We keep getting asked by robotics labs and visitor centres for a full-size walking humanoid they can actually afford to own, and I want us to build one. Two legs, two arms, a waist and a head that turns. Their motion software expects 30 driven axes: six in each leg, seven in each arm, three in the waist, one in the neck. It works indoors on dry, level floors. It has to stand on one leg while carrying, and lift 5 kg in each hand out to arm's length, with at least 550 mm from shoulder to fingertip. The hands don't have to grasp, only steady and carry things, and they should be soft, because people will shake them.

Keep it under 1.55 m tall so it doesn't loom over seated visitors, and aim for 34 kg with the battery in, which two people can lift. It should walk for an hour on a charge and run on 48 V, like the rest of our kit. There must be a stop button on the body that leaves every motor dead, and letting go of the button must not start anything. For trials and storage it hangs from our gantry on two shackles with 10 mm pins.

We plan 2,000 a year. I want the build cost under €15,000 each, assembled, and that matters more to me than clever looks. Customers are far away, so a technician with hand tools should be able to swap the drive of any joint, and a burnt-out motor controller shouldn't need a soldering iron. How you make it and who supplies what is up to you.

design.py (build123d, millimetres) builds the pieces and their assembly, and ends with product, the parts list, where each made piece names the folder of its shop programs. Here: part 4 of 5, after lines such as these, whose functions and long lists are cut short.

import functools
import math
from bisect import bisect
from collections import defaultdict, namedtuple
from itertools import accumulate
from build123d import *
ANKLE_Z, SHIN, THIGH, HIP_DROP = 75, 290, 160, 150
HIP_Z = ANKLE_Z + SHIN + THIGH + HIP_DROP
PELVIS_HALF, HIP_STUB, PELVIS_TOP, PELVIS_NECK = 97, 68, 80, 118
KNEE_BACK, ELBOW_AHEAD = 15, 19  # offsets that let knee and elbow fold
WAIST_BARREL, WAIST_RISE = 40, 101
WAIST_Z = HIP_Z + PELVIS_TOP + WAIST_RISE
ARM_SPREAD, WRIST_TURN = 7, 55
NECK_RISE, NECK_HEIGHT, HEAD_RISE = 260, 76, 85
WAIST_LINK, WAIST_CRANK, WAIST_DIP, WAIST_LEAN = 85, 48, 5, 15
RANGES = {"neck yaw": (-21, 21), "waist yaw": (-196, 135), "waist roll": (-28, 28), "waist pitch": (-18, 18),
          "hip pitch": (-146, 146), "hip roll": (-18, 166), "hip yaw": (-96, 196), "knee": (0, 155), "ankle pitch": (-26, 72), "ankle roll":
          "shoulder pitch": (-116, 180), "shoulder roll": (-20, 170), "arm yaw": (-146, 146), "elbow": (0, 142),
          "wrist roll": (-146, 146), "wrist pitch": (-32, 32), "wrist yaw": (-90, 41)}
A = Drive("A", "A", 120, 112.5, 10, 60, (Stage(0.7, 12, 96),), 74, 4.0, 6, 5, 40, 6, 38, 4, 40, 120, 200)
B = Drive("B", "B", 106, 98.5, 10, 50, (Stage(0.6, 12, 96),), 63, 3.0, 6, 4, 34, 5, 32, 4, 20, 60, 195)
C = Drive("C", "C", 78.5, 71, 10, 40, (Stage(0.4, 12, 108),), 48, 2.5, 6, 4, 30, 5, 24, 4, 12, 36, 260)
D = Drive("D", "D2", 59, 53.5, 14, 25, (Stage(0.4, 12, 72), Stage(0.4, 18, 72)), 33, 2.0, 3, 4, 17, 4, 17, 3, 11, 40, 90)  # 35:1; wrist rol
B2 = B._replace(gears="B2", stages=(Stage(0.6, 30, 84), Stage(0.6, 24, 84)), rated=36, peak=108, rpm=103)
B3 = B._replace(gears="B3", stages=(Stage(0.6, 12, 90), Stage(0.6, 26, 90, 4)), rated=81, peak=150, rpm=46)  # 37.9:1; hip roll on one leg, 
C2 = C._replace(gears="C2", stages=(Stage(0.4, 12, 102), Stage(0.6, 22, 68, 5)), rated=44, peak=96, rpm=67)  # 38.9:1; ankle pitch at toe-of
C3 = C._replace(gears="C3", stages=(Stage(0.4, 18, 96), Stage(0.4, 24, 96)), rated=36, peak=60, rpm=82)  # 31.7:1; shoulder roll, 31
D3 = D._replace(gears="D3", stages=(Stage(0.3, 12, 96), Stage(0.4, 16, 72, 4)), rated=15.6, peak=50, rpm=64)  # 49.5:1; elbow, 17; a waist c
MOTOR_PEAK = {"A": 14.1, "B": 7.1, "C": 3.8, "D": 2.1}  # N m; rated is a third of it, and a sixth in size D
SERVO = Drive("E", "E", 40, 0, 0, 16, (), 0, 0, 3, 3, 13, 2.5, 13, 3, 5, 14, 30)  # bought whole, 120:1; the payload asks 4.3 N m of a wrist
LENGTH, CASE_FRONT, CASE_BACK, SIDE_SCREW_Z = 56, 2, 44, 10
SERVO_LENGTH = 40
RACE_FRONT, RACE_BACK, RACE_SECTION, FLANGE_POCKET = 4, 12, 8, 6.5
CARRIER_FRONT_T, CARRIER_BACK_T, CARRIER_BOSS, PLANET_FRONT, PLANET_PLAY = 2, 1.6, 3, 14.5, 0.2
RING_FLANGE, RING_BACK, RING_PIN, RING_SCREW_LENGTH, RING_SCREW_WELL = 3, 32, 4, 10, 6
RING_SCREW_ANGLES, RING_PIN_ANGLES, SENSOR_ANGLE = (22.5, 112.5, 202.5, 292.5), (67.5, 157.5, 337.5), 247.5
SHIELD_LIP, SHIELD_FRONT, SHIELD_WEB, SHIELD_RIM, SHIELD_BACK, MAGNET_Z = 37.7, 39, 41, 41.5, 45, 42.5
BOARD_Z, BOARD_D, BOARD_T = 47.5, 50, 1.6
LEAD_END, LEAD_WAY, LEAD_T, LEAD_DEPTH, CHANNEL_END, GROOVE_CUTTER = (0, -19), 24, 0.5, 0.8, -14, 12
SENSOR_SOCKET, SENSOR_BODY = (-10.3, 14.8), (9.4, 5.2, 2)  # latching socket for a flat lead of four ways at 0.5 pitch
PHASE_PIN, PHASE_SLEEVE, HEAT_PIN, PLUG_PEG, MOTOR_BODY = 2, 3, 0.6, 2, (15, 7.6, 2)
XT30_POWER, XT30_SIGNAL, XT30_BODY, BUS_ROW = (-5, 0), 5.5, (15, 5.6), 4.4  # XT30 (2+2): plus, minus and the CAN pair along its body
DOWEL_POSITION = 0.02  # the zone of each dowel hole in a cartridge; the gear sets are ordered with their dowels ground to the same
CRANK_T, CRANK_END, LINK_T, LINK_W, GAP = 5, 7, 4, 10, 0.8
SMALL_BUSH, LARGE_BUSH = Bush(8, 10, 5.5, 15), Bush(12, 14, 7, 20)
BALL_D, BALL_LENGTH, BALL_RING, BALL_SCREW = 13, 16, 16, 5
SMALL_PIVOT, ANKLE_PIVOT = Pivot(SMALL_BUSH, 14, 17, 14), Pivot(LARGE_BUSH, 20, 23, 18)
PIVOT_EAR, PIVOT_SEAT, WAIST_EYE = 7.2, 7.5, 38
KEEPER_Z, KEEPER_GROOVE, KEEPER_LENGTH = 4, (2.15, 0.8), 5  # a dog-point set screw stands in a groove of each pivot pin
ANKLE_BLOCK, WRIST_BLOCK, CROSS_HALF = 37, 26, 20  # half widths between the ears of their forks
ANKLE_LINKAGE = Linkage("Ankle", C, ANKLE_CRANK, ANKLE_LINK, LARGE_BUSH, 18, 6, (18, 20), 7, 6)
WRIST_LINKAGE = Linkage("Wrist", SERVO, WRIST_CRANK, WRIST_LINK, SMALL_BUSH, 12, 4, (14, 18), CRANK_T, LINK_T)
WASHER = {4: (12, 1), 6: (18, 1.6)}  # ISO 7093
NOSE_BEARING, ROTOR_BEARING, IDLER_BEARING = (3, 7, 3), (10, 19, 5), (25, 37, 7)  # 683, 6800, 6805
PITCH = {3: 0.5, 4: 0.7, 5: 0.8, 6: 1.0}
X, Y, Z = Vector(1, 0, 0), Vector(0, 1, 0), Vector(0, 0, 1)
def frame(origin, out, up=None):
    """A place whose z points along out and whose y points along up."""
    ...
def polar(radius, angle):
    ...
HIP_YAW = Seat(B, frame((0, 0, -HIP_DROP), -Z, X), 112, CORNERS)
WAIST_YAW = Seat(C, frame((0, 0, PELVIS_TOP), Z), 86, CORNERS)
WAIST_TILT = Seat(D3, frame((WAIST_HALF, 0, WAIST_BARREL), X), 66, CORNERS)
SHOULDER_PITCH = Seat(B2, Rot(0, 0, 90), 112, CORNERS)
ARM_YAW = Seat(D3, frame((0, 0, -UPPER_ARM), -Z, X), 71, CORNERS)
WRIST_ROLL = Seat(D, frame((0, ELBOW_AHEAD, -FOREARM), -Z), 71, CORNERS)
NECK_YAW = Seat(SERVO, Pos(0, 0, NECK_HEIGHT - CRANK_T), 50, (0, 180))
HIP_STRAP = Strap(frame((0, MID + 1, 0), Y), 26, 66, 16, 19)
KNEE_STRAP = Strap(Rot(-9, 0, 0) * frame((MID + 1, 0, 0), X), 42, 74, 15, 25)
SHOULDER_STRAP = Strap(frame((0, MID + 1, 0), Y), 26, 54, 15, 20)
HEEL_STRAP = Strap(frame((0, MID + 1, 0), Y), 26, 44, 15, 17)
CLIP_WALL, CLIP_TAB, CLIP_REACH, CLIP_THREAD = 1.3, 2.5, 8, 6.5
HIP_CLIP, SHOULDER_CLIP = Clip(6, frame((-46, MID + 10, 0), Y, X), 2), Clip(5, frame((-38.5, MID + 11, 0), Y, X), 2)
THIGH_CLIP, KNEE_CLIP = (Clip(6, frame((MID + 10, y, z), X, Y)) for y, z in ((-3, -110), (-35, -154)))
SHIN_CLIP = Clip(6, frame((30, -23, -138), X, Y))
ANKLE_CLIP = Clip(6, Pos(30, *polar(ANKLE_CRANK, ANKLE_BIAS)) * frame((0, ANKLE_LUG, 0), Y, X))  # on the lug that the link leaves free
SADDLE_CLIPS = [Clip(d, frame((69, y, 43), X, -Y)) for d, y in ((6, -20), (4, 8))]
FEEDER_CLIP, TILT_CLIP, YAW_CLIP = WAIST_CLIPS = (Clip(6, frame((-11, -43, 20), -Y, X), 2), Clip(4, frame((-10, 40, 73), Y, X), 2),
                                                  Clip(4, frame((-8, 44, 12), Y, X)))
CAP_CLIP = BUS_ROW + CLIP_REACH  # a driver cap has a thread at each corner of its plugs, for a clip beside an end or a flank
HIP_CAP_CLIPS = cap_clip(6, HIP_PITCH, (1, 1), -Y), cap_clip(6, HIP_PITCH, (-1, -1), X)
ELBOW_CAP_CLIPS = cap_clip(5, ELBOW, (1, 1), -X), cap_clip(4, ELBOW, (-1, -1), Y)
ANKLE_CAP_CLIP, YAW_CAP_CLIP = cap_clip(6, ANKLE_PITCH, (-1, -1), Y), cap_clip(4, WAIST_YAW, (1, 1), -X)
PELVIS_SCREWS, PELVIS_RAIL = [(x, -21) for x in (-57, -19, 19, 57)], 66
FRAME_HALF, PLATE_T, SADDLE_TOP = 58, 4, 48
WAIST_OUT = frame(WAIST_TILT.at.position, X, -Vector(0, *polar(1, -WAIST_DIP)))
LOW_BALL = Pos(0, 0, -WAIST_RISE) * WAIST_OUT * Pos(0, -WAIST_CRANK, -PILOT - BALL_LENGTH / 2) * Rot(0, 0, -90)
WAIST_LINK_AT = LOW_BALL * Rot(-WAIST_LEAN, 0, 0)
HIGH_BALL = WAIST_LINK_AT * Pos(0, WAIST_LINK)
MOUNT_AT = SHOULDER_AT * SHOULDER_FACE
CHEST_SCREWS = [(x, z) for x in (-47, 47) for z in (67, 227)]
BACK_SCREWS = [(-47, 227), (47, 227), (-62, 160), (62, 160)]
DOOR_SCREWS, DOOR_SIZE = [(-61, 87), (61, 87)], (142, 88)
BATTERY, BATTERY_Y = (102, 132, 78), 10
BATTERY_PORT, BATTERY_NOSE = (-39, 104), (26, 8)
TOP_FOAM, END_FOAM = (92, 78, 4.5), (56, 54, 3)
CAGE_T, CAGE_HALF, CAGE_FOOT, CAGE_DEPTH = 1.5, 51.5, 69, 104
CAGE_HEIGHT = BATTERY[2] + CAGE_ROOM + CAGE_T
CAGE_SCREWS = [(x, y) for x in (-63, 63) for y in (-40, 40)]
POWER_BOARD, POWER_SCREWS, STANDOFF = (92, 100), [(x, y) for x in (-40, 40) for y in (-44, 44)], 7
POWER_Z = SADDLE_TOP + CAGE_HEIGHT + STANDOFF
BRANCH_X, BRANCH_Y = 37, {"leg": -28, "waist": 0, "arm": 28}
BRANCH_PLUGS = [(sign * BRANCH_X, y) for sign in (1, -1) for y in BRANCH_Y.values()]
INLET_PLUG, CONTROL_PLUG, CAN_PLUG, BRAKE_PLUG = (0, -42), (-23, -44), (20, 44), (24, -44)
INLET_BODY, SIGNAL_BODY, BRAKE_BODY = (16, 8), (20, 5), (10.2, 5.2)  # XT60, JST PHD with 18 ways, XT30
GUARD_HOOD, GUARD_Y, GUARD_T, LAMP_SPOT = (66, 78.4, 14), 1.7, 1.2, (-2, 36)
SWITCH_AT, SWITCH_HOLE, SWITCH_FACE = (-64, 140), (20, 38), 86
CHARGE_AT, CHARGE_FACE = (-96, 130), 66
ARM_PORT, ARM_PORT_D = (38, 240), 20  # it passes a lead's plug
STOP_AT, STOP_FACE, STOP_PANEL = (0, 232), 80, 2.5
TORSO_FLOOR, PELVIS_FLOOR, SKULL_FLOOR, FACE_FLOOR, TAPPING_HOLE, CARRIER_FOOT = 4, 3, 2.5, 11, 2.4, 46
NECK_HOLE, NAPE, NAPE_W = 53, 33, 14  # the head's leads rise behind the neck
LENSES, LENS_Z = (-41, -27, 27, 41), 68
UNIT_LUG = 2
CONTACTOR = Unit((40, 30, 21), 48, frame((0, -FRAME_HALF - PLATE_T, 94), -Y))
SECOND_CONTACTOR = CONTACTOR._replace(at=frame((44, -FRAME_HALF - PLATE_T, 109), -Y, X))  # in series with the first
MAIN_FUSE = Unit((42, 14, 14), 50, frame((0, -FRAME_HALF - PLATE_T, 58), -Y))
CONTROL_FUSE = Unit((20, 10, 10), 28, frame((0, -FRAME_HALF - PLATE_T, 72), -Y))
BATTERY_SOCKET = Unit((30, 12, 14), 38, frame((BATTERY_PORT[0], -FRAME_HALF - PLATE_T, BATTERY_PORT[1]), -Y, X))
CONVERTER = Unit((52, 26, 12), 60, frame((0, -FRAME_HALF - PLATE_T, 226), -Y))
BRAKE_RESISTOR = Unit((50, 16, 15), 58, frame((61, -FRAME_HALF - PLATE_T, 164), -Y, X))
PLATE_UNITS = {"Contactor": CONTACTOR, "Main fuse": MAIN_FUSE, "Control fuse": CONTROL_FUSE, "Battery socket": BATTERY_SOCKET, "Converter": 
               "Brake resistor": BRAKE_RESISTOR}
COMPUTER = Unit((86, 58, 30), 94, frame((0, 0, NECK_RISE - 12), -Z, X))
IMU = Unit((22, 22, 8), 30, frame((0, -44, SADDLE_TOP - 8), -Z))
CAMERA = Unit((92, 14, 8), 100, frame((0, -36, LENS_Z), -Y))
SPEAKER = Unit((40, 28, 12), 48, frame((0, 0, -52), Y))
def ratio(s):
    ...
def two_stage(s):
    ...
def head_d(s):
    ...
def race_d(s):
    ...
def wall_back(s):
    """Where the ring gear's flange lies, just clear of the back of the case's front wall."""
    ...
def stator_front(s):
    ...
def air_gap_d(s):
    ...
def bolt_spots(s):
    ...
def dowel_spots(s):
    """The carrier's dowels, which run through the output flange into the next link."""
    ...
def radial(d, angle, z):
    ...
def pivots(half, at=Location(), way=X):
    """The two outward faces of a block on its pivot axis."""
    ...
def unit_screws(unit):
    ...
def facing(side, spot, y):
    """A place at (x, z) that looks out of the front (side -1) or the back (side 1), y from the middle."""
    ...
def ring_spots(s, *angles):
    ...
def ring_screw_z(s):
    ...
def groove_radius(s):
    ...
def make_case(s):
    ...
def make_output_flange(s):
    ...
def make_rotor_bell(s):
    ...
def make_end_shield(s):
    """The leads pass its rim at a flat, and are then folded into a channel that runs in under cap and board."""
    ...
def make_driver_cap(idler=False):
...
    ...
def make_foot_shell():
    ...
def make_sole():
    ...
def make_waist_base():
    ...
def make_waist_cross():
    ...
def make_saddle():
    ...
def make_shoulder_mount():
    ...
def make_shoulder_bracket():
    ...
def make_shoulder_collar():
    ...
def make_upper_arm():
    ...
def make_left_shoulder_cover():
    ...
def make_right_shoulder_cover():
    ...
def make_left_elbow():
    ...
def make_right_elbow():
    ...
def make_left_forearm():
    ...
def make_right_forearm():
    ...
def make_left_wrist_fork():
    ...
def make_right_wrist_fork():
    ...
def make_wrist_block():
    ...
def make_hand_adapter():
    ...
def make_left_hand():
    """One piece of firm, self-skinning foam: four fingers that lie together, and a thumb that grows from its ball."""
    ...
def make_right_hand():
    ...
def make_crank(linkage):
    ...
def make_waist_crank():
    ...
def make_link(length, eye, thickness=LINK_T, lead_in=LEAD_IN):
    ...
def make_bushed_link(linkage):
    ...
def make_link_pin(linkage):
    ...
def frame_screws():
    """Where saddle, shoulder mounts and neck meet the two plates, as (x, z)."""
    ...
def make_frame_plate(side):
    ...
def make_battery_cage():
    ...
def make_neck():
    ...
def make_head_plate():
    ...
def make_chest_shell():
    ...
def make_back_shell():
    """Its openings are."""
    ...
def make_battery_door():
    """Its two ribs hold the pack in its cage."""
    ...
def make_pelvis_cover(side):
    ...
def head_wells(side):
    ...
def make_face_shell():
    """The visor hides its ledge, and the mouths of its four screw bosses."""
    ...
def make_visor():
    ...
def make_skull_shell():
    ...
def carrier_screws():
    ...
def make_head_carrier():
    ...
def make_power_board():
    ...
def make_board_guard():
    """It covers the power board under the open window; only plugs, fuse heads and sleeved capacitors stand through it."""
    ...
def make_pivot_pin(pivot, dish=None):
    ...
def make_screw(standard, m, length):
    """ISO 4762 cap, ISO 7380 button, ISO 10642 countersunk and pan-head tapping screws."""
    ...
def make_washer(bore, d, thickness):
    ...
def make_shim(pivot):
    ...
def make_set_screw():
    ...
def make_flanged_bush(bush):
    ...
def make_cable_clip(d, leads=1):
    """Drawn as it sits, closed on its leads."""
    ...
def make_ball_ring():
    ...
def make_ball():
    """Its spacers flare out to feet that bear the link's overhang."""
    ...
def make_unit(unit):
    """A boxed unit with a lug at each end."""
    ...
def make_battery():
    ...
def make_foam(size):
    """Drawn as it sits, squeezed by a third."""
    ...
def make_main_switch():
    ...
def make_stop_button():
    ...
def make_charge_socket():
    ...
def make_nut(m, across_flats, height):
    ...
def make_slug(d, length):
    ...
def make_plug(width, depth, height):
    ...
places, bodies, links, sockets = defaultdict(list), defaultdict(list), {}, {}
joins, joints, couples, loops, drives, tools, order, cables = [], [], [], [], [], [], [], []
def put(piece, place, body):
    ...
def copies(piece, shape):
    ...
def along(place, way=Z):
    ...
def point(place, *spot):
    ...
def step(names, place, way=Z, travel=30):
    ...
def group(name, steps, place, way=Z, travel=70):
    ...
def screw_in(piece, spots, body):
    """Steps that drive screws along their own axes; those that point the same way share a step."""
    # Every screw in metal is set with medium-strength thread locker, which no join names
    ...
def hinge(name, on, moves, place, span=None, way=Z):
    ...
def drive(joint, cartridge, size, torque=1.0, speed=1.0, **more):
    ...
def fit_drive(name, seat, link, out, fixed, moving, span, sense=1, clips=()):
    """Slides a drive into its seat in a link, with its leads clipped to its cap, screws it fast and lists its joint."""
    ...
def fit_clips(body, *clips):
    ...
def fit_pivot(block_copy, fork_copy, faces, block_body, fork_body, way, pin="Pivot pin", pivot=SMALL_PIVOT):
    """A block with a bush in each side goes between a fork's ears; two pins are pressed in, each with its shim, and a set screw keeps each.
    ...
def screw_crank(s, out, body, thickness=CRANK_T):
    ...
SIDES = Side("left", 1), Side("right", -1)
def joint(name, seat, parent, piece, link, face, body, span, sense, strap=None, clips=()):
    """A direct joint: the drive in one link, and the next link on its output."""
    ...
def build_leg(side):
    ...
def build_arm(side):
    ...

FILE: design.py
def build_waist():
    base, cross_at = Pos(0, 0, HIP_Z + PELVIS_TOP), Pos(0, 0, WAIST_Z)
    fork = joint("waist yaw", WAIST_YAW, "pelvis", "Waist base", base, Location(), "waist", RANGES["waist yaw"], 1, clips=[YAW_CAP_CLIP])
    fit_clips("waist", *WAIST_CLIPS)
    outs = [base * side(WAIST_OUT) for side in SIDES]
    motors = [fit_drive(side("waist crank"), side(WAIST_TILT), base, out, "waist", side("waist crank"), None, side.sign) for side, out in zip(SIDES, outs)]
    cross, saddle = put("Waist cross", cross_at, "cross"), put("Saddle", cross_at, "torso")
    links["torso"] = cross_at
    fit_pivot(cross, fork, pivots(CROSS_HALF, cross_at, Y), "cross", "waist", (cross_at, Z), "Waist pin")
    fit_pivot(cross, saddle, pivots(CROSS_HALF, cross_at), "cross", "torso", None)
    hinge("waist roll", "waist", "cross", cross_at, RANGES["waist roll"], Y)
    hinge("waist pitch", "cross", "torso", cross_at, RANGES["waist pitch"], X)
    # Both motors work both axes, together for pitch and against each other for roll; each axis names one of them
    lifts = Vector(along(WAIST_LINK_AT, Y))
    pitch, roll, _ = (abs(arm) / (WAIST_CRANK * polar(1, WAIST_LEAN)[0]) for arm in HIGH_BALL.position.cross(lifts))  # turns of the cranks for one of the axis
    drive("waist pitch", motors[0], D3, 2 * pitch, 1 / pitch, **{"with": "waist roll"})
    drive("waist roll", motors[1], D3, 2 * roll, 1 / roll, **{"with": "waist pitch"})
    for side, out in zip(SIDES, outs):
        crank, body = side("waist crank"), side("waist link")
        low, leaning, high = (cross_at * side(at) for at in (LOW_BALL, WAIST_LINK_AT, HIGH_BALL))
        link = put("Waist link", leaning * Pos(0, 0, -LINK_T / 2), body)
        ends = [[put("Ball joint ring", ring, body), put("Ball joint ball", ball, holder)] for ring, ball, holder in ((leaning, low, crank), (high, high, "torso"))]
        joins.extend([ring, link, "press"] for ring, _ in ends)
        steps = [{"put": [link]}, *(step(end, leaning) for end in ends), step(put("Waist crank", out, crank), low),
                 *screw_in("Cap screw M5x22", [low * frame((0, 0, -BALL_LENGTH / 2), -Z)], crank)]
        order.extend(group(body, steps, out, travel=30))
        screw_crank(D, out, crank)
        order.extend(screw_in("Cap screw M5x25", [high * Pos(0, 0, BALL_LENGTH / 2)], "torso"))
        joints.append({"name": body, "type": "ball", "on": crank, "moves": body, "at": point(low), "axis": along(leaning, Y)})
        loops.append({"between": [body, "torso"], "type": "ball", "at": point(high), "axis": along(leaning, Y)})


def fit_unit(piece, unit, base, screw="Button screw M3x6", body="torso"):
    at = base * unit.at
    return [step(put(piece, at, body), at, travel=10), *screw_in(screw, [base * spot * Pos(0, 0, UNIT_LUG) for spot in unit_screws(unit)], body)]


def stick_foam(piece, holder, at):
    foam = put(piece, at, "torso")
    joins.append([foam, holder, "glue"])
    return step(foam, at)


def build_torso():
    at = links["torso"]
    neck_at, board_at = at * Pos(0, 0, NECK_RISE), at * Pos(0, 0, POWER_Z)
    order.extend(fit_unit("Inertial sensor", IMU, at, "Button screw M3x8"))
    fit_clips("torso", *(side(clip) for side in SIDES for clip in SADDLE_CLIPS))
    cage = put("Battery cage", at * Pos(0, 0, SADDLE_TOP), "torso")
    posts = [put("Standoff", board_at * Pos(*spot, -STANDOFF), "torso") for spot in POWER_SCREWS]
    under = screw_in("Button screw M3x5", [board_at * frame((*spot, -STANDOFF - CAGE_T), -Z) for spot in POWER_SCREWS], "torso")
    lining = stick_foam("Top foam", cage, at * frame((0, 0, SADDLE_TOP + CAGE_HEIGHT - CAGE_T), -Z))
    order.extend(group("cage", [{"put": [cage]}, step(posts, at), *under, lining], at))
    order.extend(screw_in("Button screw M3x8", [at * Pos(*spot, SADDLE_TOP + CAGE_T) for spot in CAGE_SCREWS], "torso"))
    board = put("Power board", board_at, "torso")
    plugs = [put(piece, board_at * Pos(*spot, BOARD_T), "torso") for piece, spots in
             (("Branch plug", BRANCH_PLUGS), ("Inlet plug", [INLET_PLUG]), ("Signal plug", [CONTROL_PLUG, CAN_PLUG]), ("Brake plug", [BRAKE_PLUG]))
             for spot in spots]
    joins.extend([plug, board, "solder"] for plug in plugs)
    order.extend([step(board, at), step(plugs, at), step(put("Board guard", board_at * Pos(0, 0, BOARD_T), "torso"), at),
                  *screw_in("Button screw M3x6", [board_at * Pos(*spot, BOARD_T + GUARD_T) for spot in POWER_SCREWS], "torso")])
    mounts = []
    for side in SIDES:
        first, mount_at = len(order), at * side(MOUNT_AT)
        order.append({"put": [put("Shoulder mount", mount_at, "torso")]})
        cartridge = fit_drive(side("shoulder pitch"), SHOULDER_PITCH, mount_at, mount_at, "torso", side("shoulder"), RANGES["shoulder pitch"], -side.sign)
        drive(side("shoulder pitch"), cartridge, SHOULDER_PITCH.size)
        mounts.append(group(side("mount"), order[first:], mount_at))
        del order[first:]
    heads = {side: [at * facing(side, spot, FRAME_HALF + PLATE_T) for spot in frame_screws()] for side in (-1, 1)}
    plate = put("Front plate", at * facing(-1, (0, 0), FRAME_HALF), "torso")
    cushion = stick_foam("End foam", plate, at * frame((0, -FRAME_HALF, SADDLE_TOP + BATTERY[2] / 2), Y))
    order.extend([*group("front", [{"put": [plate]}, cushion], at, -Y), *screw_in("Button screw M4x12", heads[-1][:2], "torso")])
    order.extend([*mounts[0], *mounts[1], *screw_in("Button screw M4x12", heads[-1][2:6], "torso")])
    order.extend(group("neck", [{"put": [put("Neck", neck_at, "torso")]}, *fit_unit("Computer", COMPUTER, at, "Button screw M3x8")], at, Y, 130))
    order.extend(screw_in("Button screw M4x12", heads[-1][6:], "torso"))
    order.extend([step(put("Rear plate", at * facing(1, (0, 0), FRAME_HALF), "torso"), at, Y), *screw_in("Button screw M4x12", heads[1], "torso")])
    for piece, unit in (*PLATE_UNITS.items(), ("Contactor", SECOND_CONTACTOR)):
        order.extend(fit_unit(piece, unit, at))


def build_head():
    neck = links["torso"] * Pos(0, 0, NECK_RISE)
    out = neck * NECK_YAW.at
    at = links["head"] = neck * Pos(0, 0, NECK_HEIGHT + HEAD_RISE)
    drive("neck yaw", fit_drive("neck yaw", NECK_YAW, neck, out, "torso", "head", RANGES["neck yaw"]), SERVO)
    order.append(step(put("Head plate", out, "head"), out))
    screw_crank(SERVO, out, "head")
    order.append(step(put("Head carrier", at, "head"), at))
    order.extend(screw_in("Countersunk M3x8", [at * spot for spot in carrier_screws()], "head"))
    for piece, unit in (("Camera bar", CAMERA), ("Loudspeaker", SPEAKER)):
        order.extend(fit_unit(piece, unit, at, "Tapping screw", "head"))
    face, visor = put("Face shell", at, "head"), put("Visor", at, "head")
    joins.append([visor, face, "glue"])
    order.extend([step(face, at, -Y, 90), step(visor, at, -Y), step(put("Skull shell", at, "head"), at, Y, 60)])
    order.extend(screw_in("Tapping screw long", [at * spot * Pos(0, 0, SKULL_FLOOR) for spot in head_wells(1)], "head"))


def fit_covers():
    at, hips = links["torso"], links["pelvis"]
    chest, back = put("Chest shell", at, "torso"), put("Back shell", at, "torso")
    socket, stop = at * facing(-1, CHARGE_AT, CHARGE_FACE), at * facing(1, STOP_AT, STOP_FACE)
    switch = put("Main switch", at * facing(-1, SWITCH_AT, SWITCH_FACE), "torso")
    joins.append([switch, chest, "snap"])
    order.extend(group("chest", [{"put": [chest]}, step([switch, put("Charge socket", socket, "torso")], at, -Y),
                                 step(put("Socket nut", socket * Pos(0, 0, -4.5), "torso"), at, Y)], at, -Y, 110))
    order.extend(group("back", [{"put": [back]}, step(put("Stop button", stop, "torso"), at, Y, 40),
                                step(put("Button nut", stop * Pos(0, 0, -STOP_PANEL - 4), "torso"), at, -Y)], at, Y, 110))
    order.extend([step(put("Battery", at * Pos(0, BATTERY_Y, SADDLE_TOP), "torso"), at, Y, 160), step(put("Battery door", at, "torso"), at, Y, 40)])
    for side, spots in ((-1, CHEST_SCREWS), (1, BACK_SCREWS + DOOR_SCREWS)):
        order.extend(screw_in("Button screw M3x8", [at * facing(side, spot, FRAME_HALF + PLATE_T + TORSO_FLOOR) for spot in spots], "torso"))
    for side, piece in ((-1, "Pelvis front cover"), (1, "Pelvis rear cover")):
        order.append(step(put(piece, hips, "pelvis"), hips, Y * side, 90))
        order.extend(screw_in("Button screw M3x8", [hips * facing(side, spot, PELVIS_RAIL + PELVIS_FLOOR) for spot in PELVIS_SCREWS], "pelvis"))


def build_robot():
    links["pelvis"] = Pos(0, 0, HIP_Z)
    pelvis = put("Pelvis", links["pelvis"], "pelvis")
    order.append({"put": [pelvis]})
    for at in (links["pelvis"], links["pelvis"] * Rot(0, 0, 180)):
        guard = put("Window guard", at, "pelvis")
        joins.append([guard, pelvis, "glue"])
        order.append(step(guard, at, -Y))
    build_waist()
    for side in SIDES:
        build_leg(side)
    build_torso()
    for side in SIDES:
        build_arm(side)
    build_head()
    fit_covers()
    lay_cables()
    # There are no hard stops: the controller keeps each axis within its range.
    for entry in joints:
        if entry["name"].endswith(("hip roll", "waist roll", "wrist yaw")):
            entry["after"] = {side("shoulder roll"): 130 for side in SIDES}


def lead(d, *corners, bend=7):
    """A cable along corners (body, point), each rounded to a bend of three diameters or more."""
    spots = [Vector(spot) for _, spot in corners]
    ways = [(b - a).normalized() for a, b in zip(spots, spots[1:])]
    turns = [0, *(math.tan(math.radians(a.get_angle(b) / 2)) for a, b in zip(ways, ways[1:])), 0]
    room = [((b - a).length - 0.1) / max(p + q, 1e-6) for a, b, p, q in zip(spots, spots[1:], turns, turns[1:])]
    through = [(corners[0][0], spots[0], ways[0])]
    for k in range(1, len(spots) - 1):
        back = turns[k] * min(room[k - 1], room[k], bend * d)
        through += [(corners[k][0], spots[k] - ways[k - 1] * back, ways[k - 1]), (corners[k][0], spots[k] + ways[k] * back, ways[k])]
    through.append((corners[-1][0], spots[-1], ways[-1]))
    apart = [b for b, c in zip(through[1:], through[2:]) if (c[1] - b[1]).length > 0.5 and (b[1] - through[0][1]).length > 0.5]
    through = [through[0], *apart, through[-1]]
    cables.append({"d": d, "finish": "black rubber", "through": [[body, [round(v, 2) for v in spot], [round(v, 3) for v in way]] for body, spot, way in through]})


def on(body, *spots, sign=1):
    return [(body, point(links[body], sign * x, y, z)) for x, y, z in spots]


def clipped(clip, *run, lane=0):
    """Points on the line through a clip's loop; lane 1 is the second lead of a twin clip."""
    return [point(clip.at, x, CLIP_REACH + lane * clip.d, clip.d / 2 + CLIP_WALL) for x in run]


def cartridge_leads(s, at, body):
    """Two flat polyimide leads, potted side by side in the case's groove; they pass the shield's flat and lie in its channel.

    The motor's is 14 wide and slit at its folds: three strips 4 x 0.3 and the thermistor's pair; it ends in the motor plug.
    The sensor's is 2.5 wide right to its bare end, so it passes the 3.4 holes. It runs on loose under the board, which lifts on it like a lid to show its socket.
    """
    front, back, floor = 0.1 - stator_front(s), LEAD_DEPTH / 2 - CASE_BACK, -SHIELD_BACK - LEAD_T
    (x, y), = ring_spots(s, SENSOR_ANGLE)
    motor = [(0, 1.5 - air_gap_d(s) / 2, front)], LEAD_END[0], [(LEAD_END[1] - MOTOR_BODY[1] / 2, back)]
    sensor = ([(x, y, ring_screw_z(s) - 6), (x, y, front)], SENSOR_SOCKET[0],
              [(-22.5, back), (-19, floor), (2, floor), (SENSOR_SOCKET[1] - SENSOR_BODY[1] / 2, SENSOR_BODY[2] / 2 - BOARD_Z)])
    for start, lane, run in (motor, sensor):
        wall = -math.sqrt((groove_radius(s) - 0.35) ** 2 - lane ** 2)
        spots = [*start, *((lane, *spot) for spot in ((wall, front), (wall, back), *run))]
        lead(LEAD_T, *((body, point(at, *spot)) for spot in spots), bend=3.2)


def lay_limb_cables(side):
    """Each loop is longer than its joint's whole range asks; the one for the waist's yaw hangs inside the pelvis."""
    def via(body, *spots):
        return on(body if body in links else side(body), *spots, sign=side.sign)

    def gripped(seat, x, *run):
        """Points on the line through one hole of a yaw drive's grommet."""
        return [(x, y, cable_port(seat, Y).position.Z) for y in run]

    edge, level = BRANCH_X + XT30_BODY[1] / 2, POWER_Z + 8.5
    flank, end = BUS_ROW + XT30_BODY[1] / 2, XT30_BODY[0] / 2
    to_flank, to_end, sleeve = CAP_CLIP - flank, CAP_CLIP - end, cable_port(WRIST_ROLL, X).position.Z
    leg, waist, arm = BRANCH_Y.values()
    lead(6, *via("torso", (edge, leg, level), (60.5, leg, level), (60.5, leg, 95), *clipped(SADDLE_CLIPS[0], 17, -35)),
         *via("waist", (68, -58, 94), (36, -72, 66), *clipped(FEEDER_CLIP, -42, 14, lane=1)),
         *via("pelvis", (4, -53.5, 45), (4, -56, 10), (43, -30, -50), (24, 13, -78), (6, 52, -12), *clipped(HIP_CAP_CLIPS[0], 31, -to_end)))
    lead(6, *via("pelvis", *clipped(HIP_CAP_CLIPS[1], to_flank, -18), (34, 6, -62), (36, 38, -58), (68, 49, -49), (86, 72, -44), (92, 104, -40)),
         *via("hip", (-40, 100, -68), *clipped(HIP_CLIP, -66, 35), (27, 41.5, 35), (27, 41.5, -BUS_ROW), (end, 41.5, -BUS_ROW)), bend=4.4)
    lead(6, *via("hip", (BUS_ROW, 41.5, flank), (BUS_ROW, 41.5, 26), *clipped(HIP_CLIP, 26, -26, lane=1)),
         *via("yoke", (-4, 68, -26), (36, 72, -34), (30, 96, -76), *gripped(HIP_YAW, BUS_ROW, 82, end)))
    lead(6, *via("yoke", *gripped(HIP_YAW, -BUS_ROW, end, 88), (-14, 120, -168)),
         *via("thigh", (6, 66, -64), *clipped(THIGH_CLIP, -42, 12), (41.5, 15, -143), (41.5, 15, flank - THIGH)))
    lead(6, *via("thigh", (41.5, 12, -THIGH - flank), (41.5, 12, -187), *clipped(KNEE_CLIP, 33, -33)),
         *via("shin", (55, 6, 30), (52, 42, -BUS_ROW), (43, 40, -56), *clipped(SHIN_CLIP, -32, 12), (30.5, -15, -172.3)))
    lead(6, *via("shin", *clipped(ANKLE_CAP_CLIP, -to_end, 22), (32, 94, -172), (36, 102, -240)),
         *via("ankle", *clipped(ANKLE_CLIP, 38, -24), (20, 42, -18), (BUS_ROW, 42, -flank)), bend=4)
    lead(4, *via("torso", (edge, waist, level - 3), (58, waist, level - 3), (58, waist, 95), *clipped(SADDLE_CLIPS[1], 17, -35)),
         *via("waist", (42, 36, 96), (24, 38, 104), *clipped(TILT_CLIP, 24, -28, lane=1), (8, end, WAIST_BARREL + BUS_ROW)), bend=5)
    lead(5, *via("torso", (BRANCH_X, arm, POWER_Z + BOARD_T + 11), (40.5, arm, 166.5), (43.5, end, 164.5)))
    lead(5, *via("torso", (41, end, 172.5), (42, ARM_PORT[0], 172.5), (44, *ARM_PORT), (122, *ARM_PORT), (150, 84, 222)),
         *via("shoulder", (-104, 100, -20), (-68, 76, -58), *clipped(SHOULDER_CLIP, -46, 31), (24, 41.5, 31), (24, 41.5, -BUS_ROW), (end, 41.5, -BUS_ROW)), bend=4.6)
    lead(5, *via("shoulder", (5, 41.5, flank), (5, 41.5, 23), *clipped(SHOULDER_CLIP, 23, -22, lane=1)),
         *via("upper arm", (0, 60, -24), (34, 60, -32), (28, 74, -68), *gripped(ARM_YAW, BUS_ROW, 58, end)))
    lead(5, *via("upper arm", *gripped(ARM_YAW, -BUS_ROW, end, 92), (-22, 96, -130)),
         *via("elbow housing", (-62, 40, 2), (-66, -8, -22), *clipped(ELBOW_CAP_CLIPS[0], -22, to_flank)))
    lead(4, *via("elbow housing", *clipped(ELBOW_CAP_CLIPS[1], -to_end, 28)),
         *via("forearm", (-62, -38, -32), (-74, ELBOW_AHEAD - BUS_ROW, sleeve), (-end, ELBOW_AHEAD - BUS_ROW, sleeve)), bend=5.5)
    lane, flute = ELBOW_AHEAD + BUS_ROW, D.d / 2 + 1.4
    lead(3, *via("forearm", (end, lane, sleeve + 3), (flute, lane, sleeve + 3), (flute, lane, -132), (36, 50, -146)),
         *via("wrist fork", (-4, 46, -62), (30, 32, -64), (40, 4, -28), (23, 3, -28)), bend=4)
    lead(3, *via("wrist fork", (23, -3, -32), (38, -3, -32), (39, 12, -74)), *via("wrist", (10, 44, 22), (0, 42, 0), (0, 23, 0)))


def lay_cables():
    for side in SIDES:
        lay_limb_cables(side)
    lead(4, *on("waist", (8, 7.5, WAIST_BARREL - BUS_ROW), *clipped(YAW_CLIP, 24, -12)),
         *on("pelvis", (0, 53, 45), (0, 50, -14), (0, 30, -34), (0, 6, -14), (2, 36, 0), *clipped(YAW_CAP_CLIP, -24, CLIP_REACH - XT30_BODY[1] / 2)), bend=4)
    port, level, under_neck = BATTERY_PORT[0], POWER_Z + 8.5, COMPUTER.at.position.Z
    for d, *way in (
            (5, (port, -73, 89), (port, -73, 58), (-21, -73, 58)),  # pack plus to fuse
            (5, (21, -73, 58), (38, -73, 58), (38, -73, 89)),  # fuse to second contactor
            (5, (29, -73, 124.4), (13, -73, 124.4), (13, -73, 109)),  # from there to the first
            (5, (4, -72, 109), (4, -72, level), (4, -46, level)),  # contactor to power board
            (5, (port, -73, 119), (port, -73, level), (-4, -76, level), (-4, -46, level)),  # pack minus
            (4, (53, -70, level), (BRAKE_PLUG[0], -70, level), (BRAKE_PLUG[0], -46.6, level)),  # brake resistor
            (2, (53, -66, level + 9), (-4, -66, level + 9), (-19, -44, level + 9), (-19, -44, level + 2.1)),  # its thermostat
            (3, (port - 6, -68, 115), (-80, -67, 115), (-88, -38, 112), (-96, -38, 130), (-96, -52, 130)),  # charging
            (2, (18, -69, 65), (18, -69, 72), (10, -69, 72)),  # main fuse to control fuse
            (2, (-10, -69, 72), (-22, -69, 72), (-33, -81, 76), (-58, -78, 104), (-64, -76, 121)),  # control fuse to main switch
            (2, (-54, -75, level), (-46, -74, level), (-31, -62, level), (-31, -46.5, level)),  # main switch to power board
            (3, (-16, -70, 109), (-16, -70, level), (-16, -46.5, level)),  # contactor coil
            (2.5, (36, -76, 129), (36, -76, level + 13), (-6, -70, level + 13), (-23, -44, level + 13),
             (-23, -44, level + 2.1)),  # second contactor's coil, and a core that senses the lead between the two
            (3, (-33, -44, 143.5), (-43, -50, 143.5), (-43, -68, 175), (-38, -68, 214), (-26, -68, 217)),  # converter input
            (3, (-27, -44, level + 2.1), (-27, -44, 157.5), (-27, 20, 155.5), (-43, 49, 156.5), (-43, 49, 226), (0, 48, 232), (0, STOP_FACE - 26, 232)),  # stop button
            (3, (12, -68, 213), (12, -68, 201), (12, -46, 201), (12, -38, 218)),  # converter to computer
            (3, (30, 44, 144.5), (43, 48, 144.5), (43, 48, 224), (29, 36, 230)),  # CAN buses to computer
            (2.5, (29, -38, 228), (45, -50, 228), (45, -54.5, 150), (58, -54.5, 125), (58, -54.5, 80),
             (78, -46, 60), (78, -44, 32), (11, -44, 34)),  # inertial sensor
            (3, (-BRANCH_X, 0, level + 4), (-BRANCH_X, -2, 160), (-43, -51, 160), (-43, -51, 232), (-38, -24, under_neck + 4), (0, 0, under_neck + 4),
             (0, 0, NECK_RISE + NECK_YAW.at.position.Z - SERVO_LENGTH - 5))):  # neck servo
        lead(d, *on("torso", *way))
    for x, *way in ((2, (2, 33, -20), (6, -14, 30), (6, -14, LENS_Z), (6, -36, LENS_Z)),  # cameras
                    (-2, (-2, 33, -66), (-36, 30, -56), (-38, 6, -52), (-20, 6, -52))):  # loudspeaker
        lead(3, *on("torso", (x, NAPE + 3, under_neck), (x, NAPE + 3, 272), (x, NAPE + 17, 296)), *on("head", (x, NAPE, -106), *way), bend=4)


# ================================================================ materials and bought units
PAINT, ANODISED, BLACK = "#202123 paint", "#1c1d1f anodised aluminium", "#1b1c1e plastic"
CAST, CAST_GREY = ("aluminium A356", PAINT), ("aluminium A356", "#3c3e41 paint")
WROUGHT, HARD, BRIGHT = ("aluminium 6061-T6", ANODISED), ("aluminium 7075-T6", ANODISED), ("aluminium 7075-T6", "aluminium")
SHELL, NYLON, WHITE = ("ABS", "#242527 plastic"), ("PA6", "#242527 plastic"), ("foam", "#dcdcde plastic")
STAINLESS, BOARD = ("stainless steel 303", "stainless steel"), ("FR4", "black plastic")
SERVO_NAME = "servo actuator 40 x 40, 48 V, 120:1, 5 N m rated, 14 N m peak, with output encoder and CAN driver"
MOTOR_CONNECTOR = "keyed board connector, three 2 mm pins of 25 A (60 A for 2 s) and two signal pins"
BALL_JOINT = "spherical plain bearing 16 x 4 with high-misalignment spacers, bore 5 x 16"

# Grams of stator, rotor, ring gear, planet carrier, sun gear and output bearing.
GRAMS = {A: (310, 135, 135, 225, 11, 90), B: (240, 86, 93, 150, 9, 80), C: (115, 53, 62, 92, 6, 65), D: (95, 39, 45, 49, 5, 50),
         B2: (240, 86, 178, 137, 15, 80), C2: (115, 53, 99, 106, 5, 65),
         B3: (240, 86, 140, 167, 6, 80), C3: (115, 53, 120, 91, 6, 65), D3: (95, 39, 45, 55, 4, 50)}
FIRST_STAGE_GRAMS = {B2: 60, C2: 52, D: 21, B3: 88, C3: 38, D3: 22}


def made(kind, *names):
    return {name: {"folder": name.lower().replace(" ", "_"), "material": kind[0], "finish": kind[1]} for name in names}


def standard(name):
    return {"bought": name, "finish": "blackened steel"}


def bought(name, material, grams, finish="steel", threads=()):
    return {"bought": name, "material": material, "grams": grams, "finish": finish, "threads": list(threads)}


def thread(d, at, length, pitch=None, male=False):
    return {"male": male, "d": d, "pitch": pitch or PITCH[d], "from": point(at), "to": point(at, 0, 0, -length)}


def cartridge_units():
    table = {}
    for s, (stator, rotor, ring, carrier, sun, race) in GRAMS.items():
        motor = f"frameless outer-rotor motor {s.rotor_d:g} x {s.core + 5}, 48 V, {MOTOR_PEAK[s.name]} N m peak, with thermistor"
        teeth = "; ".join(f"module {stage.module}, sun {stage.sun}, ring {stage.ring}, {stage.planets} planets" for stage in s.stages)
        gears = f"planetary reducer set {ratio(s):.3g}:1, hardened; {teeth}"
        rollers = f"sealed crossed roller bearing {s.bore} x {race_d(s)} x {RACE_SECTION}"
        lugs = [thread(3, Pos(*spot, -wall_back(s)), RING_FLANGE) for spot in ring_spots(s, *RING_SCREW_ANGLES)]
        bosses = [thread(s.bolt, Pos(*spot, CARRIER_BOSS - RACE_BACK), CARRIER_BOSS + CARRIER_FRONT_T) for spot in bolt_spots(s)]
        table |= {f"Stator {s.name}": bought(motor, "copper", stator, "copper"), f"Rotor {s.name}": bought(motor, "steel", rotor),
                  f"Ring gear {s.gears}": bought(gears, "steel", ring, threads=lugs), f"Planet carrier {s.gears}": bought(gears, "steel", carrier, threads=bosses),
                  f"Sun gear {s.gears}": bought(gears, "steel", sun),
                  f"Output magnet {s.name}": bought(f"ring magnet {head_d(s)} x {head_d(s) + 4} x 2.4, magnetised across", "steel", round(head_d(s) / 9)),
                  f"Output bearing {s.name} outer": bought(rollers, "steel", 0.55 * race),
                  f"Output bearing {s.name} inner": bought(rollers, "steel", 0.45 * race)}
        if two_stage(s):
            table[f"First stage {s.gears}"] = bought(gears, "steel", FIRST_STAGE_GRAMS[s])
    for kind, number in (("Nose", 683), ("Rotor", 6800), ("Idler", 6805)):
        table |= {f"{kind} bearing {ring}": {"bought": f"BEARING {number}"} for ring in ("outer", "inner")}
    return table


def dowel_tolerances():
    """The dowel holes of each flange and case are reamed in one set-up, to a close position."""
    def close(spots, z):
        return {"features": [{"at": point(Pos(*spot, z)), "position": DOWEL_POSITION} for spot in spots]}

    table = {}
    for s in (A, B, C, D):
        table[f"Output flange {s.name}"] = close(dowel_spots(s), -RACE_BACK / 2)
        table[f"Case {s.name}"] = close(ring_spots(s, *RING_PIN_ANGLES), -SIDE_SCREW_Z)
    return table


def pose(seconds, left=None, right=None, neck=0, **waist):
    move = {entry["joint"]: 0 for entry in drives} | {"neck yaw": neck} | {f"waist {axis}": angle for axis, angle in waist.items()}
    for side, angles in zip(SIDES, (left, right)):
        move |= {side(axis): angle for axis, angle in (angles or {}).items()}
    return {"move": move, "seconds": seconds}


STRIDE = {"hip pitch": 60, "hip roll": 6, "hip yaw": 10, "knee": 85, "ankle pitch": 25, "ankle roll": -6, "shoulder pitch": -25, "shoulder roll": 6, "elbow": 20}
SWING = {"shoulder pitch": 35, "elbow": 55}
CARRY = {"shoulder pitch": 12, "shoulder roll": -2, "arm yaw": 10, "elbow": 70, "wrist roll": -WRIST_TURN, "wrist pitch": -15}
CLEAR = {"shoulder roll": 14, "elbow": 15, "wrist yaw": 20}
WAVE = {"shoulder pitch": 75, "shoulder roll": 35, "elbow": 95, "wrist pitch": 15}

if __name__ == "__main__":
    build_robot()
    assembly = Compound(children=[
        *copies("Pelvis", make_pelvis()),  # Pelvis
        *copies("Waist base", make_waist_base()),  # Waist base
        *copies("Saddle", make_saddle()),  # Saddle
        *copies("Neck", make_neck()),  # Neck
        *copies("Shoulder mount", make_shoulder_mount()),  # Shoulder mount
        *copies("Hip bracket", make_hip_bracket()),  # Hip bracket
        *copies("Hip yoke", make_hip_yoke()),  # Hip yoke
        *copies("Left thigh", make_left_thigh()),  # Left thigh
        *copies("Right thigh", make_right_thigh()),  # Right thigh
        *copies("Left shin", make_left_shin()),  # Left shin
        *copies("Right shin", make_right_shin()),  # Right shin
        *copies("Ankle block", make_ankle_block()),  # Ankle block
        *copies("Foot frame", make_foot_frame()),  # Foot frame
        *copies("Shoulder bracket", make_shoulder_bracket()),  # Shoulder bracket
        *copies("Upper arm", make_upper_arm()),  # Upper arm
        *copies("Left elbow", make_left_elbow()),  # Left elbow
        *copies("Right elbow", make_right_elbow()),  # Right elbow
        *copies("Left forearm", make_left_forearm()),  # Left forearm
        *copies("Right forearm", make_right_forearm()),  # Right forearm
        *copies("Left wrist fork", make_left_wrist_fork()),  # Left wrist fork
        *copies("Right wrist fork", make_right_wrist_fork()),  # Right wrist fork
        *copies("Wrist block", make_wrist_block()),  # Wrist block
        *copies("Hand adapter", make_hand_adapter()),  # Hand adapter
        *copies("Hip strap", make_strap(HIP_STRAP)),  # Hip strap
        *copies("Knee strap", make_strap(KNEE_STRAP)),  # Knee strap
        *copies("Shoulder strap", make_strap(SHOULDER_STRAP)),  # Shoulder strap
        *copies("Heel strap", make_strap(HEEL_STRAP)),  # Heel strap
        *copies("Board guard", make_board_guard()),  # Board guard
        *copies("Window guard", make_window_guard()),  # Window guard
        *copies("Chest shell", make_chest_shell()),  # Chest shell
        *copies("Back shell", make_back_shell()),  # Back shell
        *copies("Battery door", make_battery_door()),  # Battery door
        *copies("Face shell", make_face_shell()),  # Face shell
        *copies("Skull shell", make_skull_shell()),  # Skull shell
        *copies("Head carrier", make_head_carrier()),  # Head carrier
        *copies("Shoulder collar", make_shoulder_collar()),  # Shoulder collar
        *copies("Left shoulder cover", make_left_shoulder_cover()),  # Left shoulder cover
        *copies("Right shoulder cover", make_right_shoulder_cover()),  # Right shoulder cover
        *copies("Pelvis front cover", make_pelvis_cover(-1)),  # Pelvis front cover
        *copies("Pelvis rear cover", make_pelvis_cover(1)),  # Pelvis rear cover
        *copies("Visor", make_visor()),  # Visor
        *copies("Foot shell", make_foot_shell()),  # Foot shell
        *copies("Sole", make_sole()),  # Sole
        *copies("Left hand", make_left_hand()),  # Left hand
        *copies("Right hand", make_right_hand()),  # Right hand
        *copies("Head plate", make_head_plate()),  # Head plate
        *copies("Waist cross", make_waist_cross()),  # Waist cross
        *copies("Ankle crank", make_crank(ANKLE_LINKAGE)),  # Ankle crank
        *copies("Wrist crank", make_crank(WRIST_LINKAGE)),  # Wrist crank
        *copies("Waist crank", make_waist_crank()),  # Waist crank
        *copies("Ankle link", make_bushed_link(ANKLE_LINKAGE)),  # Ankle link
        *copies("Wrist link", make_bushed_link(WRIST_LINKAGE)),  # Wrist link
        *copies("Waist link", make_link(WAIST_LINK, BALL_RING)),  # Waist link
        *copies("Ankle link pin", make_link_pin(ANKLE_LINKAGE)),  # Ankle link pin
        *copies("Wrist link pin", make_link_pin(WRIST_LINKAGE)),  # Wrist link pin
        *copies("Pivot pin", make_pivot_pin(SMALL_PIVOT)),  # Pivot pin
        *copies("Ankle pin", make_pivot_pin(ANKLE_PIVOT)),  # Ankle pin
        *copies("Waist pin", make_pivot_pin(SMALL_PIVOT, WAIST_EYE)),  # Waist pin
        *copies("Front plate", make_frame_plate(-1)),  # Front plate
        *copies("Rear plate", make_frame_plate(1)),  # Rear plate
        *copies("Battery cage", make_battery_cage()),  # Battery cage
        *copies("Driver board", make_driver_board()),  # Driver board
        *copies("Power board", make_power_board()),  # Power board
        *copies("Driver cap", make_driver_cap()),  # Driver cap
        *copies("Idler cap", make_idler_cap()),  # Idler cap
        *copies("Case A", make_case(A)),  # Case A
        *copies("End shield A", make_end_shield(A)),  # End shield A
        *copies("Output flange A", make_output_flange(A)),  # Output flange A
        *copies("Rotor bell A", make_rotor_bell(A)),  # Rotor bell A
        *copies("Case B", make_case(B)),  # Case B
        *copies("End shield B", make_end_shield(B)),  # End shield B
        *copies("Output flange B", make_output_flange(B)),  # Output flange B
        *copies("Rotor bell B", make_rotor_bell(B)),  # Rotor bell B
        *copies("Case C", make_case(C)),  # Case C
        *copies("End shield C", make_end_shield(C)),  # End shield C
        *copies("Output flange C", make_output_flange(C)),  # Output flange C
        *copies("Rotor bell C", make_rotor_bell(C)),  # Rotor bell C
        *copies("Case D", make_case(D)),  # Case D
        *copies("End shield D", make_end_shield(D)),  # End shield D
        *copies("Output flange D", make_output_flange(D)),  # Output flange D
        *copies("Rotor bell D", make_rotor_bell(D)),  # Rotor bell D
        *copies("Stator A", make_stator(A)),  # Stator A
        *copies("Rotor A", make_rotor(A)),  # Rotor A
        *copies("Ring gear A", make_ring_gear(A)),  # Ring gear A
        *copies("Planet carrier A", make_planet_carrier(A)),  # Planet carrier A
        *copies("Sun gear A", make_sun_gear(A)),  # Sun gear A
        *copies("Output bearing A outer", make_output_race(A, outer=True)),  # Output bearing A outer
        *copies("Output bearing A inner", make_output_race(A, outer=False)),  # Output bearing A inner
        *copies("Stator B", make_stator(B)),  # Stator B
        *copies("Rotor B", make_rotor(B)),  # Rotor B
        *copies("Ring gear B", make_ring_gear(B)),  # Ring gear B
        *copies("Planet carrier B", make_planet_carrier(B)),  # Planet carrier B
        *copies("Sun gear B", make_sun_gear(B)),  # Sun gear B
        *copies("Output bearing B outer", make_output_race(B, outer=True)),  # Output bearing B outer
        *copies("Output bearing B inner", make_output_race(B, outer=False)),  # Output bearing B inner
        *copies("Stator C", make_stator(C)),  # Stator C
        *copies("Rotor C", make_rotor(C)),  # Rotor C
        *copies("Ring gear C", make_ring_gear(C)),  # Ring gear C
        *copies("Planet carrier C", make_planet_carrier(C)),  # Planet carrier C
        *copies("Sun gear C", make_sun_gear(C)),  # Sun gear C
        *copies("Output bearing C outer", make_output_race(C, outer=True)),  # Output bearing C outer
        *copies("Output bearing C inner", make_output_race(C, outer=False)),  # Output bearing C inner
        *copies("Stator D", make_stator(D)),  # Stator D
        *copies("Rotor D", make_rotor(D)),  # Rotor D
        *copies("Output bearing D outer", make_output_race(D, outer=True)),  # Output bearing D outer
        *copies("Output bearing D inner", make_output_race(D, outer=False)),  # Output bearing D inner
        *copies("Ring gear B2", make_ring_gear(B2)),  # Ring gear B2
        *copies("Planet carrier B2", make_planet_carrier(B2)),  # Planet carrier B2
        *copies("First stage B2", make_first_stage(B2)),  # First stage B2
        *copies("Sun gear B2", make_sun_gear(B2)),  # Sun gear B2
        *copies("Ring gear C2", make_ring_gear(C2)),  # Ring gear C2
        *copies("Planet carrier C2", make_planet_carrier(C2)),  # Planet carrier C2
        *copies("First stage C2", make_first_stage(C2)),  # First stage C2
        *copies("Sun gear C2", make_sun_gear(C2)),  # Sun gear C2
        *copies("Ring gear B3", make_ring_gear(B3)),  # Ring gear B3
        *copies("Planet carrier B3", make_planet_carrier(B3)),  # Planet carrier B3
        *copies("First stage B3", make_first_stage(B3)),  # First stage B3
        *copies("Sun gear B3", make_sun_gear(B3)),  # Sun gear B3
        *copies("Ring gear C3", make_ring_gear(C3)),  # Ring gear C3
        *copies("Planet carrier C3", make_planet_carrier(C3)),  # Planet carrier C3
        *copies("First stage C3", make_first_stage(C3)),  # First stage C3
        *copies("Sun gear C3", make_sun_gear(C3)),  # Sun gear C3
        *copies("Ring gear D2", make_ring_gear(D)),  # Ring gear D2
        *copies("Planet carrier D2", make_planet_carrier(D)),  # Planet carrier D2
        *copies("First stage D2", make_first_stage(D)),  # First stage D2
        *copies("Sun gear D2", make_sun_gear(D)),  # Sun gear D2
        *copies("Ring gear D3", make_ring_gear(D3)),  # Ring gear D3
        *copies("Planet carrier D3", make_planet_carrier(D3)),  # Planet carrier D3
        *copies("First stage D3", make_first_stage(D3)),  # First stage D3
        *copies("Sun gear D3", make_sun_gear(D3)),  # Sun gear D3
        *copies("Cable grommet 4", make_cable_grommet(4)),  # Cable grommet 4
        *copies("Cable grommet 5", make_cable_grommet(5)),  # Cable grommet 5
        *copies("Cable grommet 6", make_cable_grommet(6)),  # Cable grommet 6
        *copies("Twin clip 4", make_cable_clip(4, leads=2)),  # Twin clip 4
        *copies("Twin clip 5", make_cable_clip(5, leads=2)),  # Twin clip 5
        *copies("Twin clip 6", make_cable_clip(6, leads=2)),  # Twin clip 6
        *copies("Cable clip 4", make_cable_clip(4)),  # Cable clip 4
        *copies("Cable clip 5", make_cable_clip(5)),  # Cable clip 5
        *copies("Cable clip 6", make_cable_clip(6)),  # Cable clip 6
        *copies("Output magnet A", make_output_magnet(A)),  # Output magnet A
        *copies("Output magnet B", make_output_magnet(B)),  # Output magnet B
        *copies("Output magnet C", make_output_magnet(C)),  # Output magnet C
        *copies("Output magnet D", make_output_magnet(D)),  # Output magnet D
        *copies("Output sensor", make_output_sensor()),  # Output sensor
        *copies("Board ring", make_board_ring()),  # Board ring
        *copies("Gap pad", make_gap_pad()),  # Gap pad
        *copies("Retaining ring", make_retaining_ring()),  # Retaining ring
        *copies("Motor plug", make_motor_plug()),  # Motor plug
        *copies("Motor socket", make_motor_socket()),  # Motor socket
        *copies("Sensor socket", make_plug(*SENSOR_BODY)),  # Sensor socket
        *copies("Nose bearing outer", make_nose_ring(outer=True)),  # Nose bearing outer
        *copies("Nose bearing inner", make_nose_ring(outer=False)),  # Nose bearing inner
        *copies("Rotor bearing outer", make_bearing_ring(ROTOR_BEARING, outer=True)),  # Rotor bearing outer
        *copies("Rotor bearing inner", make_bearing_ring(ROTOR_BEARING, outer=False)),  # Rotor bearing inner
        *copies("Idler bearing outer", make_bearing_ring(IDLER_BEARING, outer=True)),  # Idler bearing outer
        *copies("Idler bearing inner", make_bearing_ring(IDLER_BEARING, outer=False)),  # Idler bearing inner
        *copies("Idler nut", make_idler_nut()),  # Idler nut
        *copies("Cap screw M3x10", make_screw("ISO4762", 3, 10)),  # Cap screw M3x10
        *copies("Cap screw M4x12", make_screw("ISO4762", 4, 12)),  # Cap screw M4x12
        *copies("Cap screw M4x18", make_screw("ISO4762", 4, 18)),  # Cap screw M4x18
        *copies("Cap screw M5x20", make_screw("ISO4762", 5, 20)),  # Cap screw M5x20
        *copies("Cap screw M5x22", make_screw("ISO4762", 5, 22)),  # Cap screw M5x22
        *copies("Cap screw M5x25", make_screw("ISO4762", 5, 25)),  # Cap screw M5x25
        *copies("Countersunk M3x8", make_screw("ISO10642", 3, 8)),  # Countersunk M3x8
        *copies("Countersunk M3x10", make_screw("ISO10642", 3, 10)),  # Countersunk M3x10
        *copies("Countersunk M3x16", make_screw("ISO10642", 3, 16)),  # Countersunk M3x16
        *copies("Countersunk M4x10", make_screw("ISO10642", 4, 10)),  # Countersunk M4x10
        *copies("Countersunk M4x18", make_screw("ISO10642", 4, 18)),  # Countersunk M4x18
        *copies("Countersunk M4x20", make_screw("ISO10642", 4, 20)),  # Countersunk M4x20
        *copies("Button screw M3x5", make_screw("ISO7380", 3, 5)),  # Button screw M3x5
        *copies("Button screw M3x6", make_screw("ISO7380", 3, 6)),  # Button screw M3x6
        *copies("Button screw M3x8", make_screw("ISO7380", 3, 8)),  # Button screw M3x8
        *copies("Button screw M4x12", make_screw("ISO7380", 4, 12)),  # Button screw M4x12
        *copies("Button screw M4x14", make_screw("ISO7380", 4, 14)),  # Button screw M4x14
        *copies("Button screw M4x18", make_screw("ISO7380", 4, 18)),  # Button screw M4x18
        *copies("Button screw M6x18", make_screw("ISO7380", 6, 18)),  # Button screw M6x18
        *copies("Button screw M6x20", make_screw("ISO7380", 6, 20)),  # Button screw M6x20
        *copies("Tapping screw", make_screw("TAPPING", 2.9, 9.5)),  # Tapping screw
        *copies("Tapping screw long", make_screw("TAPPING", 2.9, 16)),  # Tapping screw long
        *copies("Set screw M3x5", make_set_screw()),  # Set screw M3x5
        *copies("Encoder magnet", make_slug(8, 2.5)),  # Encoder magnet
        *copies("Standoff", make_nut(3, 5.5, STANDOFF)),  # Standoff
        *copies("Washer M4", make_washer(4.3, *WASHER[4])),  # Washer M4
        *copies("Washer M6", make_washer(6.4, *WASHER[6])),  # Washer M6
        *copies("Shim 8", make_shim(SMALL_PIVOT)),  # Shim 8
        *copies("Shim 12", make_shim(ANKLE_PIVOT)),  # Shim 12
        *copies("Flanged bush 8", make_flanged_bush(SMALL_BUSH)),  # Flanged bush 8
        *copies("Flanged bush 12", make_flanged_bush(LARGE_BUSH)),  # Flanged bush 12
        *copies("Ball joint ring", make_ball_ring()),  # Ball joint ring
        *copies("Ball joint ball", make_ball()),  # Ball joint ball
        *copies("Wrist servo case", make_servo_case()),  # Wrist servo case
        *copies("Wrist servo output", make_servo_output()),  # Wrist servo output
        *copies("Bus plug", make_bus_plug()),  # Bus plug
        *copies("Bus plug long", make_bus_plug(9)),  # Bus plug long
        *copies("Branch plug", make_plug(*XT30_BODY[::-1], 11)),  # Branch plug
        *copies("Inlet plug", make_plug(*INLET_BODY, 12)),  # Inlet plug
        *copies("Signal plug", make_plug(*SIGNAL_BODY, 9)),  # Signal plug
        *copies("Brake plug", make_plug(*BRAKE_BODY, 11)),  # Brake plug
        *copies("Brake resistor", make_unit(BRAKE_RESISTOR)),  # Brake resistor
        *copies("Battery", make_battery()),  # Battery
        *copies("Contactor", make_unit(CONTACTOR)),  # Contactor
        *copies("Main fuse", make_unit(MAIN_FUSE)),  # Main fuse
        *copies("Control fuse", make_unit(CONTROL_FUSE)),  # Control fuse
        *copies("Battery socket", make_unit(BATTERY_SOCKET)),  # Battery socket
        *copies("Converter", make_unit(CONVERTER)),  # Converter
        *copies("Computer", make_unit(COMPUTER)),  # Computer
        *copies("Inertial sensor", make_unit(IMU)),  # Inertial sensor
        *copies("Camera bar", make_unit(CAMERA)),  # Camera bar
        *copies("Loudspeaker", make_unit(SPEAKER)),  # Loudspeaker
        *copies("Top foam", make_foam(TOP_FOAM)),  # Top foam
        *copies("End foam", make_foam(END_FOAM)),  # End foam
        *copies("Main switch", make_main_switch()),  # Main switch
        *copies("Stop button", make_stop_button()),  # Stop button
        *copies("Button nut", make_nut(16, 19, 4)),  # Button nut
        *copies("Charge socket", make_charge_socket()),  # Charge socket
        *copies("Socket nut", make_nut(8, 10, 2.5)),  # Socket nut
    ])

    product = {
        "name": "Full-size humanoid robot",
        "yearly": 2000,
        "pieces": {
            **cartridge_units(),
            **made(CAST, "Pelvis", "Waist base", "Saddle", "Neck", "Shoulder mount", "Hip bracket", "Hip yoke", "Left thigh", "Right thigh",
                   "Left shin", "Right shin", "Ankle block", "Foot frame", "Shoulder bracket", "Upper arm", "Left elbow", "Right elbow",
                   "Left wrist fork", "Right wrist fork", "Wrist block", "Hand adapter", "Hip strap", "Knee strap", "Shoulder strap", "Heel strap"),
            **made(CAST_GREY, "Left forearm", "Right forearm"),
            **made(SHELL, "Chest shell", "Back shell", "Battery door", "Face shell", "Skull shell", "Head carrier", "Shoulder collar",
                   "Left shoulder cover", "Right shoulder cover", "Pelvis front cover", "Pelvis rear cover"),
            **made(("PC-ABS V0", SHELL[1]), "Board guard"),
            **made(NYLON, "Window guard"),
            **made(("PC", "#101113 plastic"), "Visor"),
            **made(("ABS", "#f6df3c plastic"), "Foot shell"),
            **made(("rubber NR", "black rubber"), "Sole"),
            **made(WHITE, "Left hand", "Right hand"),
            **made(HARD, "Head plate", "Waist cross", "Ankle crank", "Wrist crank", "Waist crank", "Ankle link", "Wrist link", "Waist link"),
            **made(STAINLESS, "Pivot pin", "Ankle pin", "Waist pin", "Ankle link pin", "Wrist link pin"),
            **made(WROUGHT, "Front plate", "Rear plate", "Driver cap", "Idler cap", "Case A", "End shield A", "Case B", "End shield B", "Case C",
                   "End shield C", "Case D", "End shield D"),
            **made(("aluminium 5052-H32", ANODISED), "Battery cage"),
            **made(BOARD, "Driver board", "Power board"),
            **made(BRIGHT, "Output flange A", "Rotor bell A", "Output flange B", "Rotor bell B", "Output flange C", "Rotor bell C", "Output flange D",
                   "Rotor bell D"),
            **{f"Cable grommet {d}": bought(f"split strain-relief grommet 26 x 9 for two {d} mm cables", "rubber", 1.5, "black rubber") for d in (4, 5, 6)},
            **{f"Cable clip {d}": bought(f"nylon P-clip for a {d} mm cable", "PA6", 0.5, BLACK) for d in (4, 5, 6)},
            **{f"Twin clip {d}": bought(f"nylon P-clip for two {d} mm cables", "PA6", 0.7, BLACK) for d in (4, 5, 6)},
            "Output sensor": bought("Hall angle sensor 3.3 V with I2C, potted, with a flat lead of four ways at 0.5 pitch", "PA6", 0.3, BLACK),
            "Sensor socket": bought("latching FFC connector, four ways at 0.5 pitch", "PA6", 0.1, BLACK),
            "Motor plug": bought(MOTOR_CONNECTOR, "PA6", 1, BLACK),
            "Motor socket": bought(MOTOR_CONNECTOR, "PA6", 0.7, BLACK),
            "Retaining ring": bought("light single-turn retaining ring for a 19 mm bore", "spring steel", 0.2) | {"flexible": True},
            "Board ring": {"bought": "ORING 47x1.5"},
            "Idler nut": bought("ring nut M25x1, 31.5 x 2, with four notches, turned to order", "steel", 4, "blackened steel"),
            "Gap pad": bought("self-adhesive thermal gap pad 34 x 6 x 4, 6 W/mK", "silicone", 2, "grey rubber"),
            "Cap screw M3x10": standard("ISO4762 M3x10"),
            "Cap screw M4x12": standard("ISO4762 M4x12"),
            "Cap screw M4x18": standard("ISO4762 M4x18"),
            "Cap screw M5x20": standard("ISO4762 M5x20"),
            "Cap screw M5x22": standard("ISO4762 M5x22"),
            "Cap screw M5x25": standard("ISO4762 M5x25"),
            "Countersunk M3x8": standard("ISO10642 M3x8"),
            "Countersunk M3x10": standard("ISO10642 M3x10"),
            "Countersunk M3x16": standard("ISO10642 M3x16"),
            "Countersunk M4x10": standard("ISO10642 M4x10"),
            "Countersunk M4x18": standard("ISO10642 M4x18"),
            "Countersunk M4x20": standard("ISO10642 M4x20"),
            "Button screw M3x5": standard("ISO7380 M3x5"),
            "Button screw M3x6": standard("ISO7380 M3x6"),
            "Button screw M3x8": standard("ISO7380 M3x8"),
            "Button screw M4x12": standard("ISO7380 M4x12"),
            "Button screw M4x14": standard("ISO7380 M4x14"),
            "Button screw M4x18": standard("ISO7380 M4x18"),
            "Button screw M6x18": standard("ISO7380 M6x18"),
            "Button screw M6x20": standard("ISO7380 M6x20"),
            "Tapping screw": standard("TAPPING 2.9x9.5"),
            "Tapping screw long": standard("TAPPING 2.9x16"),
            "Set screw M3x5": bought("dog-point set screw M3 x 5, ISO 4028", "steel", 0.2, "blackened steel", [thread(3, Location(), KEEPER_LENGTH - 1, male=True)]),
            "Encoder magnet": bought("encoder disc magnet 8 x 2.5, NdFeB N35SH, magnetised across its diameter", "steel", 0.95),
            "Standoff": bought(f"hexagon spacer M3 x {STANDOFF}, tapped through", "brass", 1.1, threads=[thread(3, Pos(0, 0, STANDOFF), STANDOFF)]),
            "Washer M4": bought("large washer 4.3 x 12 x 1, ISO 7093", "steel", 0.8, "blackened steel"),
            "Washer M6": bought("large washer 6.4 x 18 x 1.6, ISO 7093", "steel", 2.8, "blackened steel"),
            "Shim 8": bought("shim ring 8 x 14 x 0.5, DIN 988", "steel", 0.4),
            "Shim 12": bought("shim ring 12 x 18 x 0.5, DIN 988", "steel", 0.6),
            "Flanged bush 8": bought("flanged bush 8 x 10 x 5.5, ISO 3547, steel-backed bronze lined with PTFE", "steel", 2),
            "Flanged bush 12": bought("flanged bush 12 x 14 x 7, ISO 3547, steel-backed bronze lined with PTFE", "steel", 3.3),
            "Ball joint ring": bought(BALL_JOINT, "steel", 2.4),
            "Ball joint ball": bought(BALL_JOINT, "steel", 8),
            "Wrist servo case": bought(SERVO_NAME, "aluminium", 140, BLACK, [thread(3, radial(SERVO.d, a, -SIDE_SCREW_Z), 7) for a in (0, 180)]),
            "Wrist servo output": bought(SERVO_NAME, "steel", 25, "steel", [thread(3, Pos(spot), 8) for spot in bolt_spots(SERVO)]),
            "Bus plug": bought("two keyed connectors XT30 (2+2) with locking plugs, 30 A", "PA6", 5, BLACK),
            "Bus plug long": bought("two keyed connectors XT30 (2+2) with angled locking plugs, 30 A", "PA6", 7, BLACK),
            "Branch plug": bought("keyed connector XT30 (2+2) with plug, 30 A", "PA6", 3, BLACK),
            "Inlet plug": bought("keyed connector XT60 with plug, 60 A", "PA6", 7, BLACK),
            "Signal plug": bought("keyed signal connector JST PHD with plug, 2 x 9 ways", "PA6", 1, BLACK),
            "Brake plug": bought("keyed connector XT30 with plug, 30 A", "PA6", 2, BLACK),
            "Brake resistor": bought("aluminium-housed braking resistor 3.3 ohm, 1000 J a pulse, with a thermostat that opens at 90 C",
                                     "aluminium", 34, "aluminium"),
            "Battery": bought("lithium-ion pack 13S2P 48 V 11.6 Ah 550 Wh of tabless power cells, 30 A and 60 A for 10 s, in a hard case, "
                              "with BMS protection, fuses and thermistor", "ABS", 2200, BLACK),
            "Contactor": bought("DC contactor 80 A, coil 48 V 2 W, with coil diode", "PBT-GF30 V0", 70, BLACK),
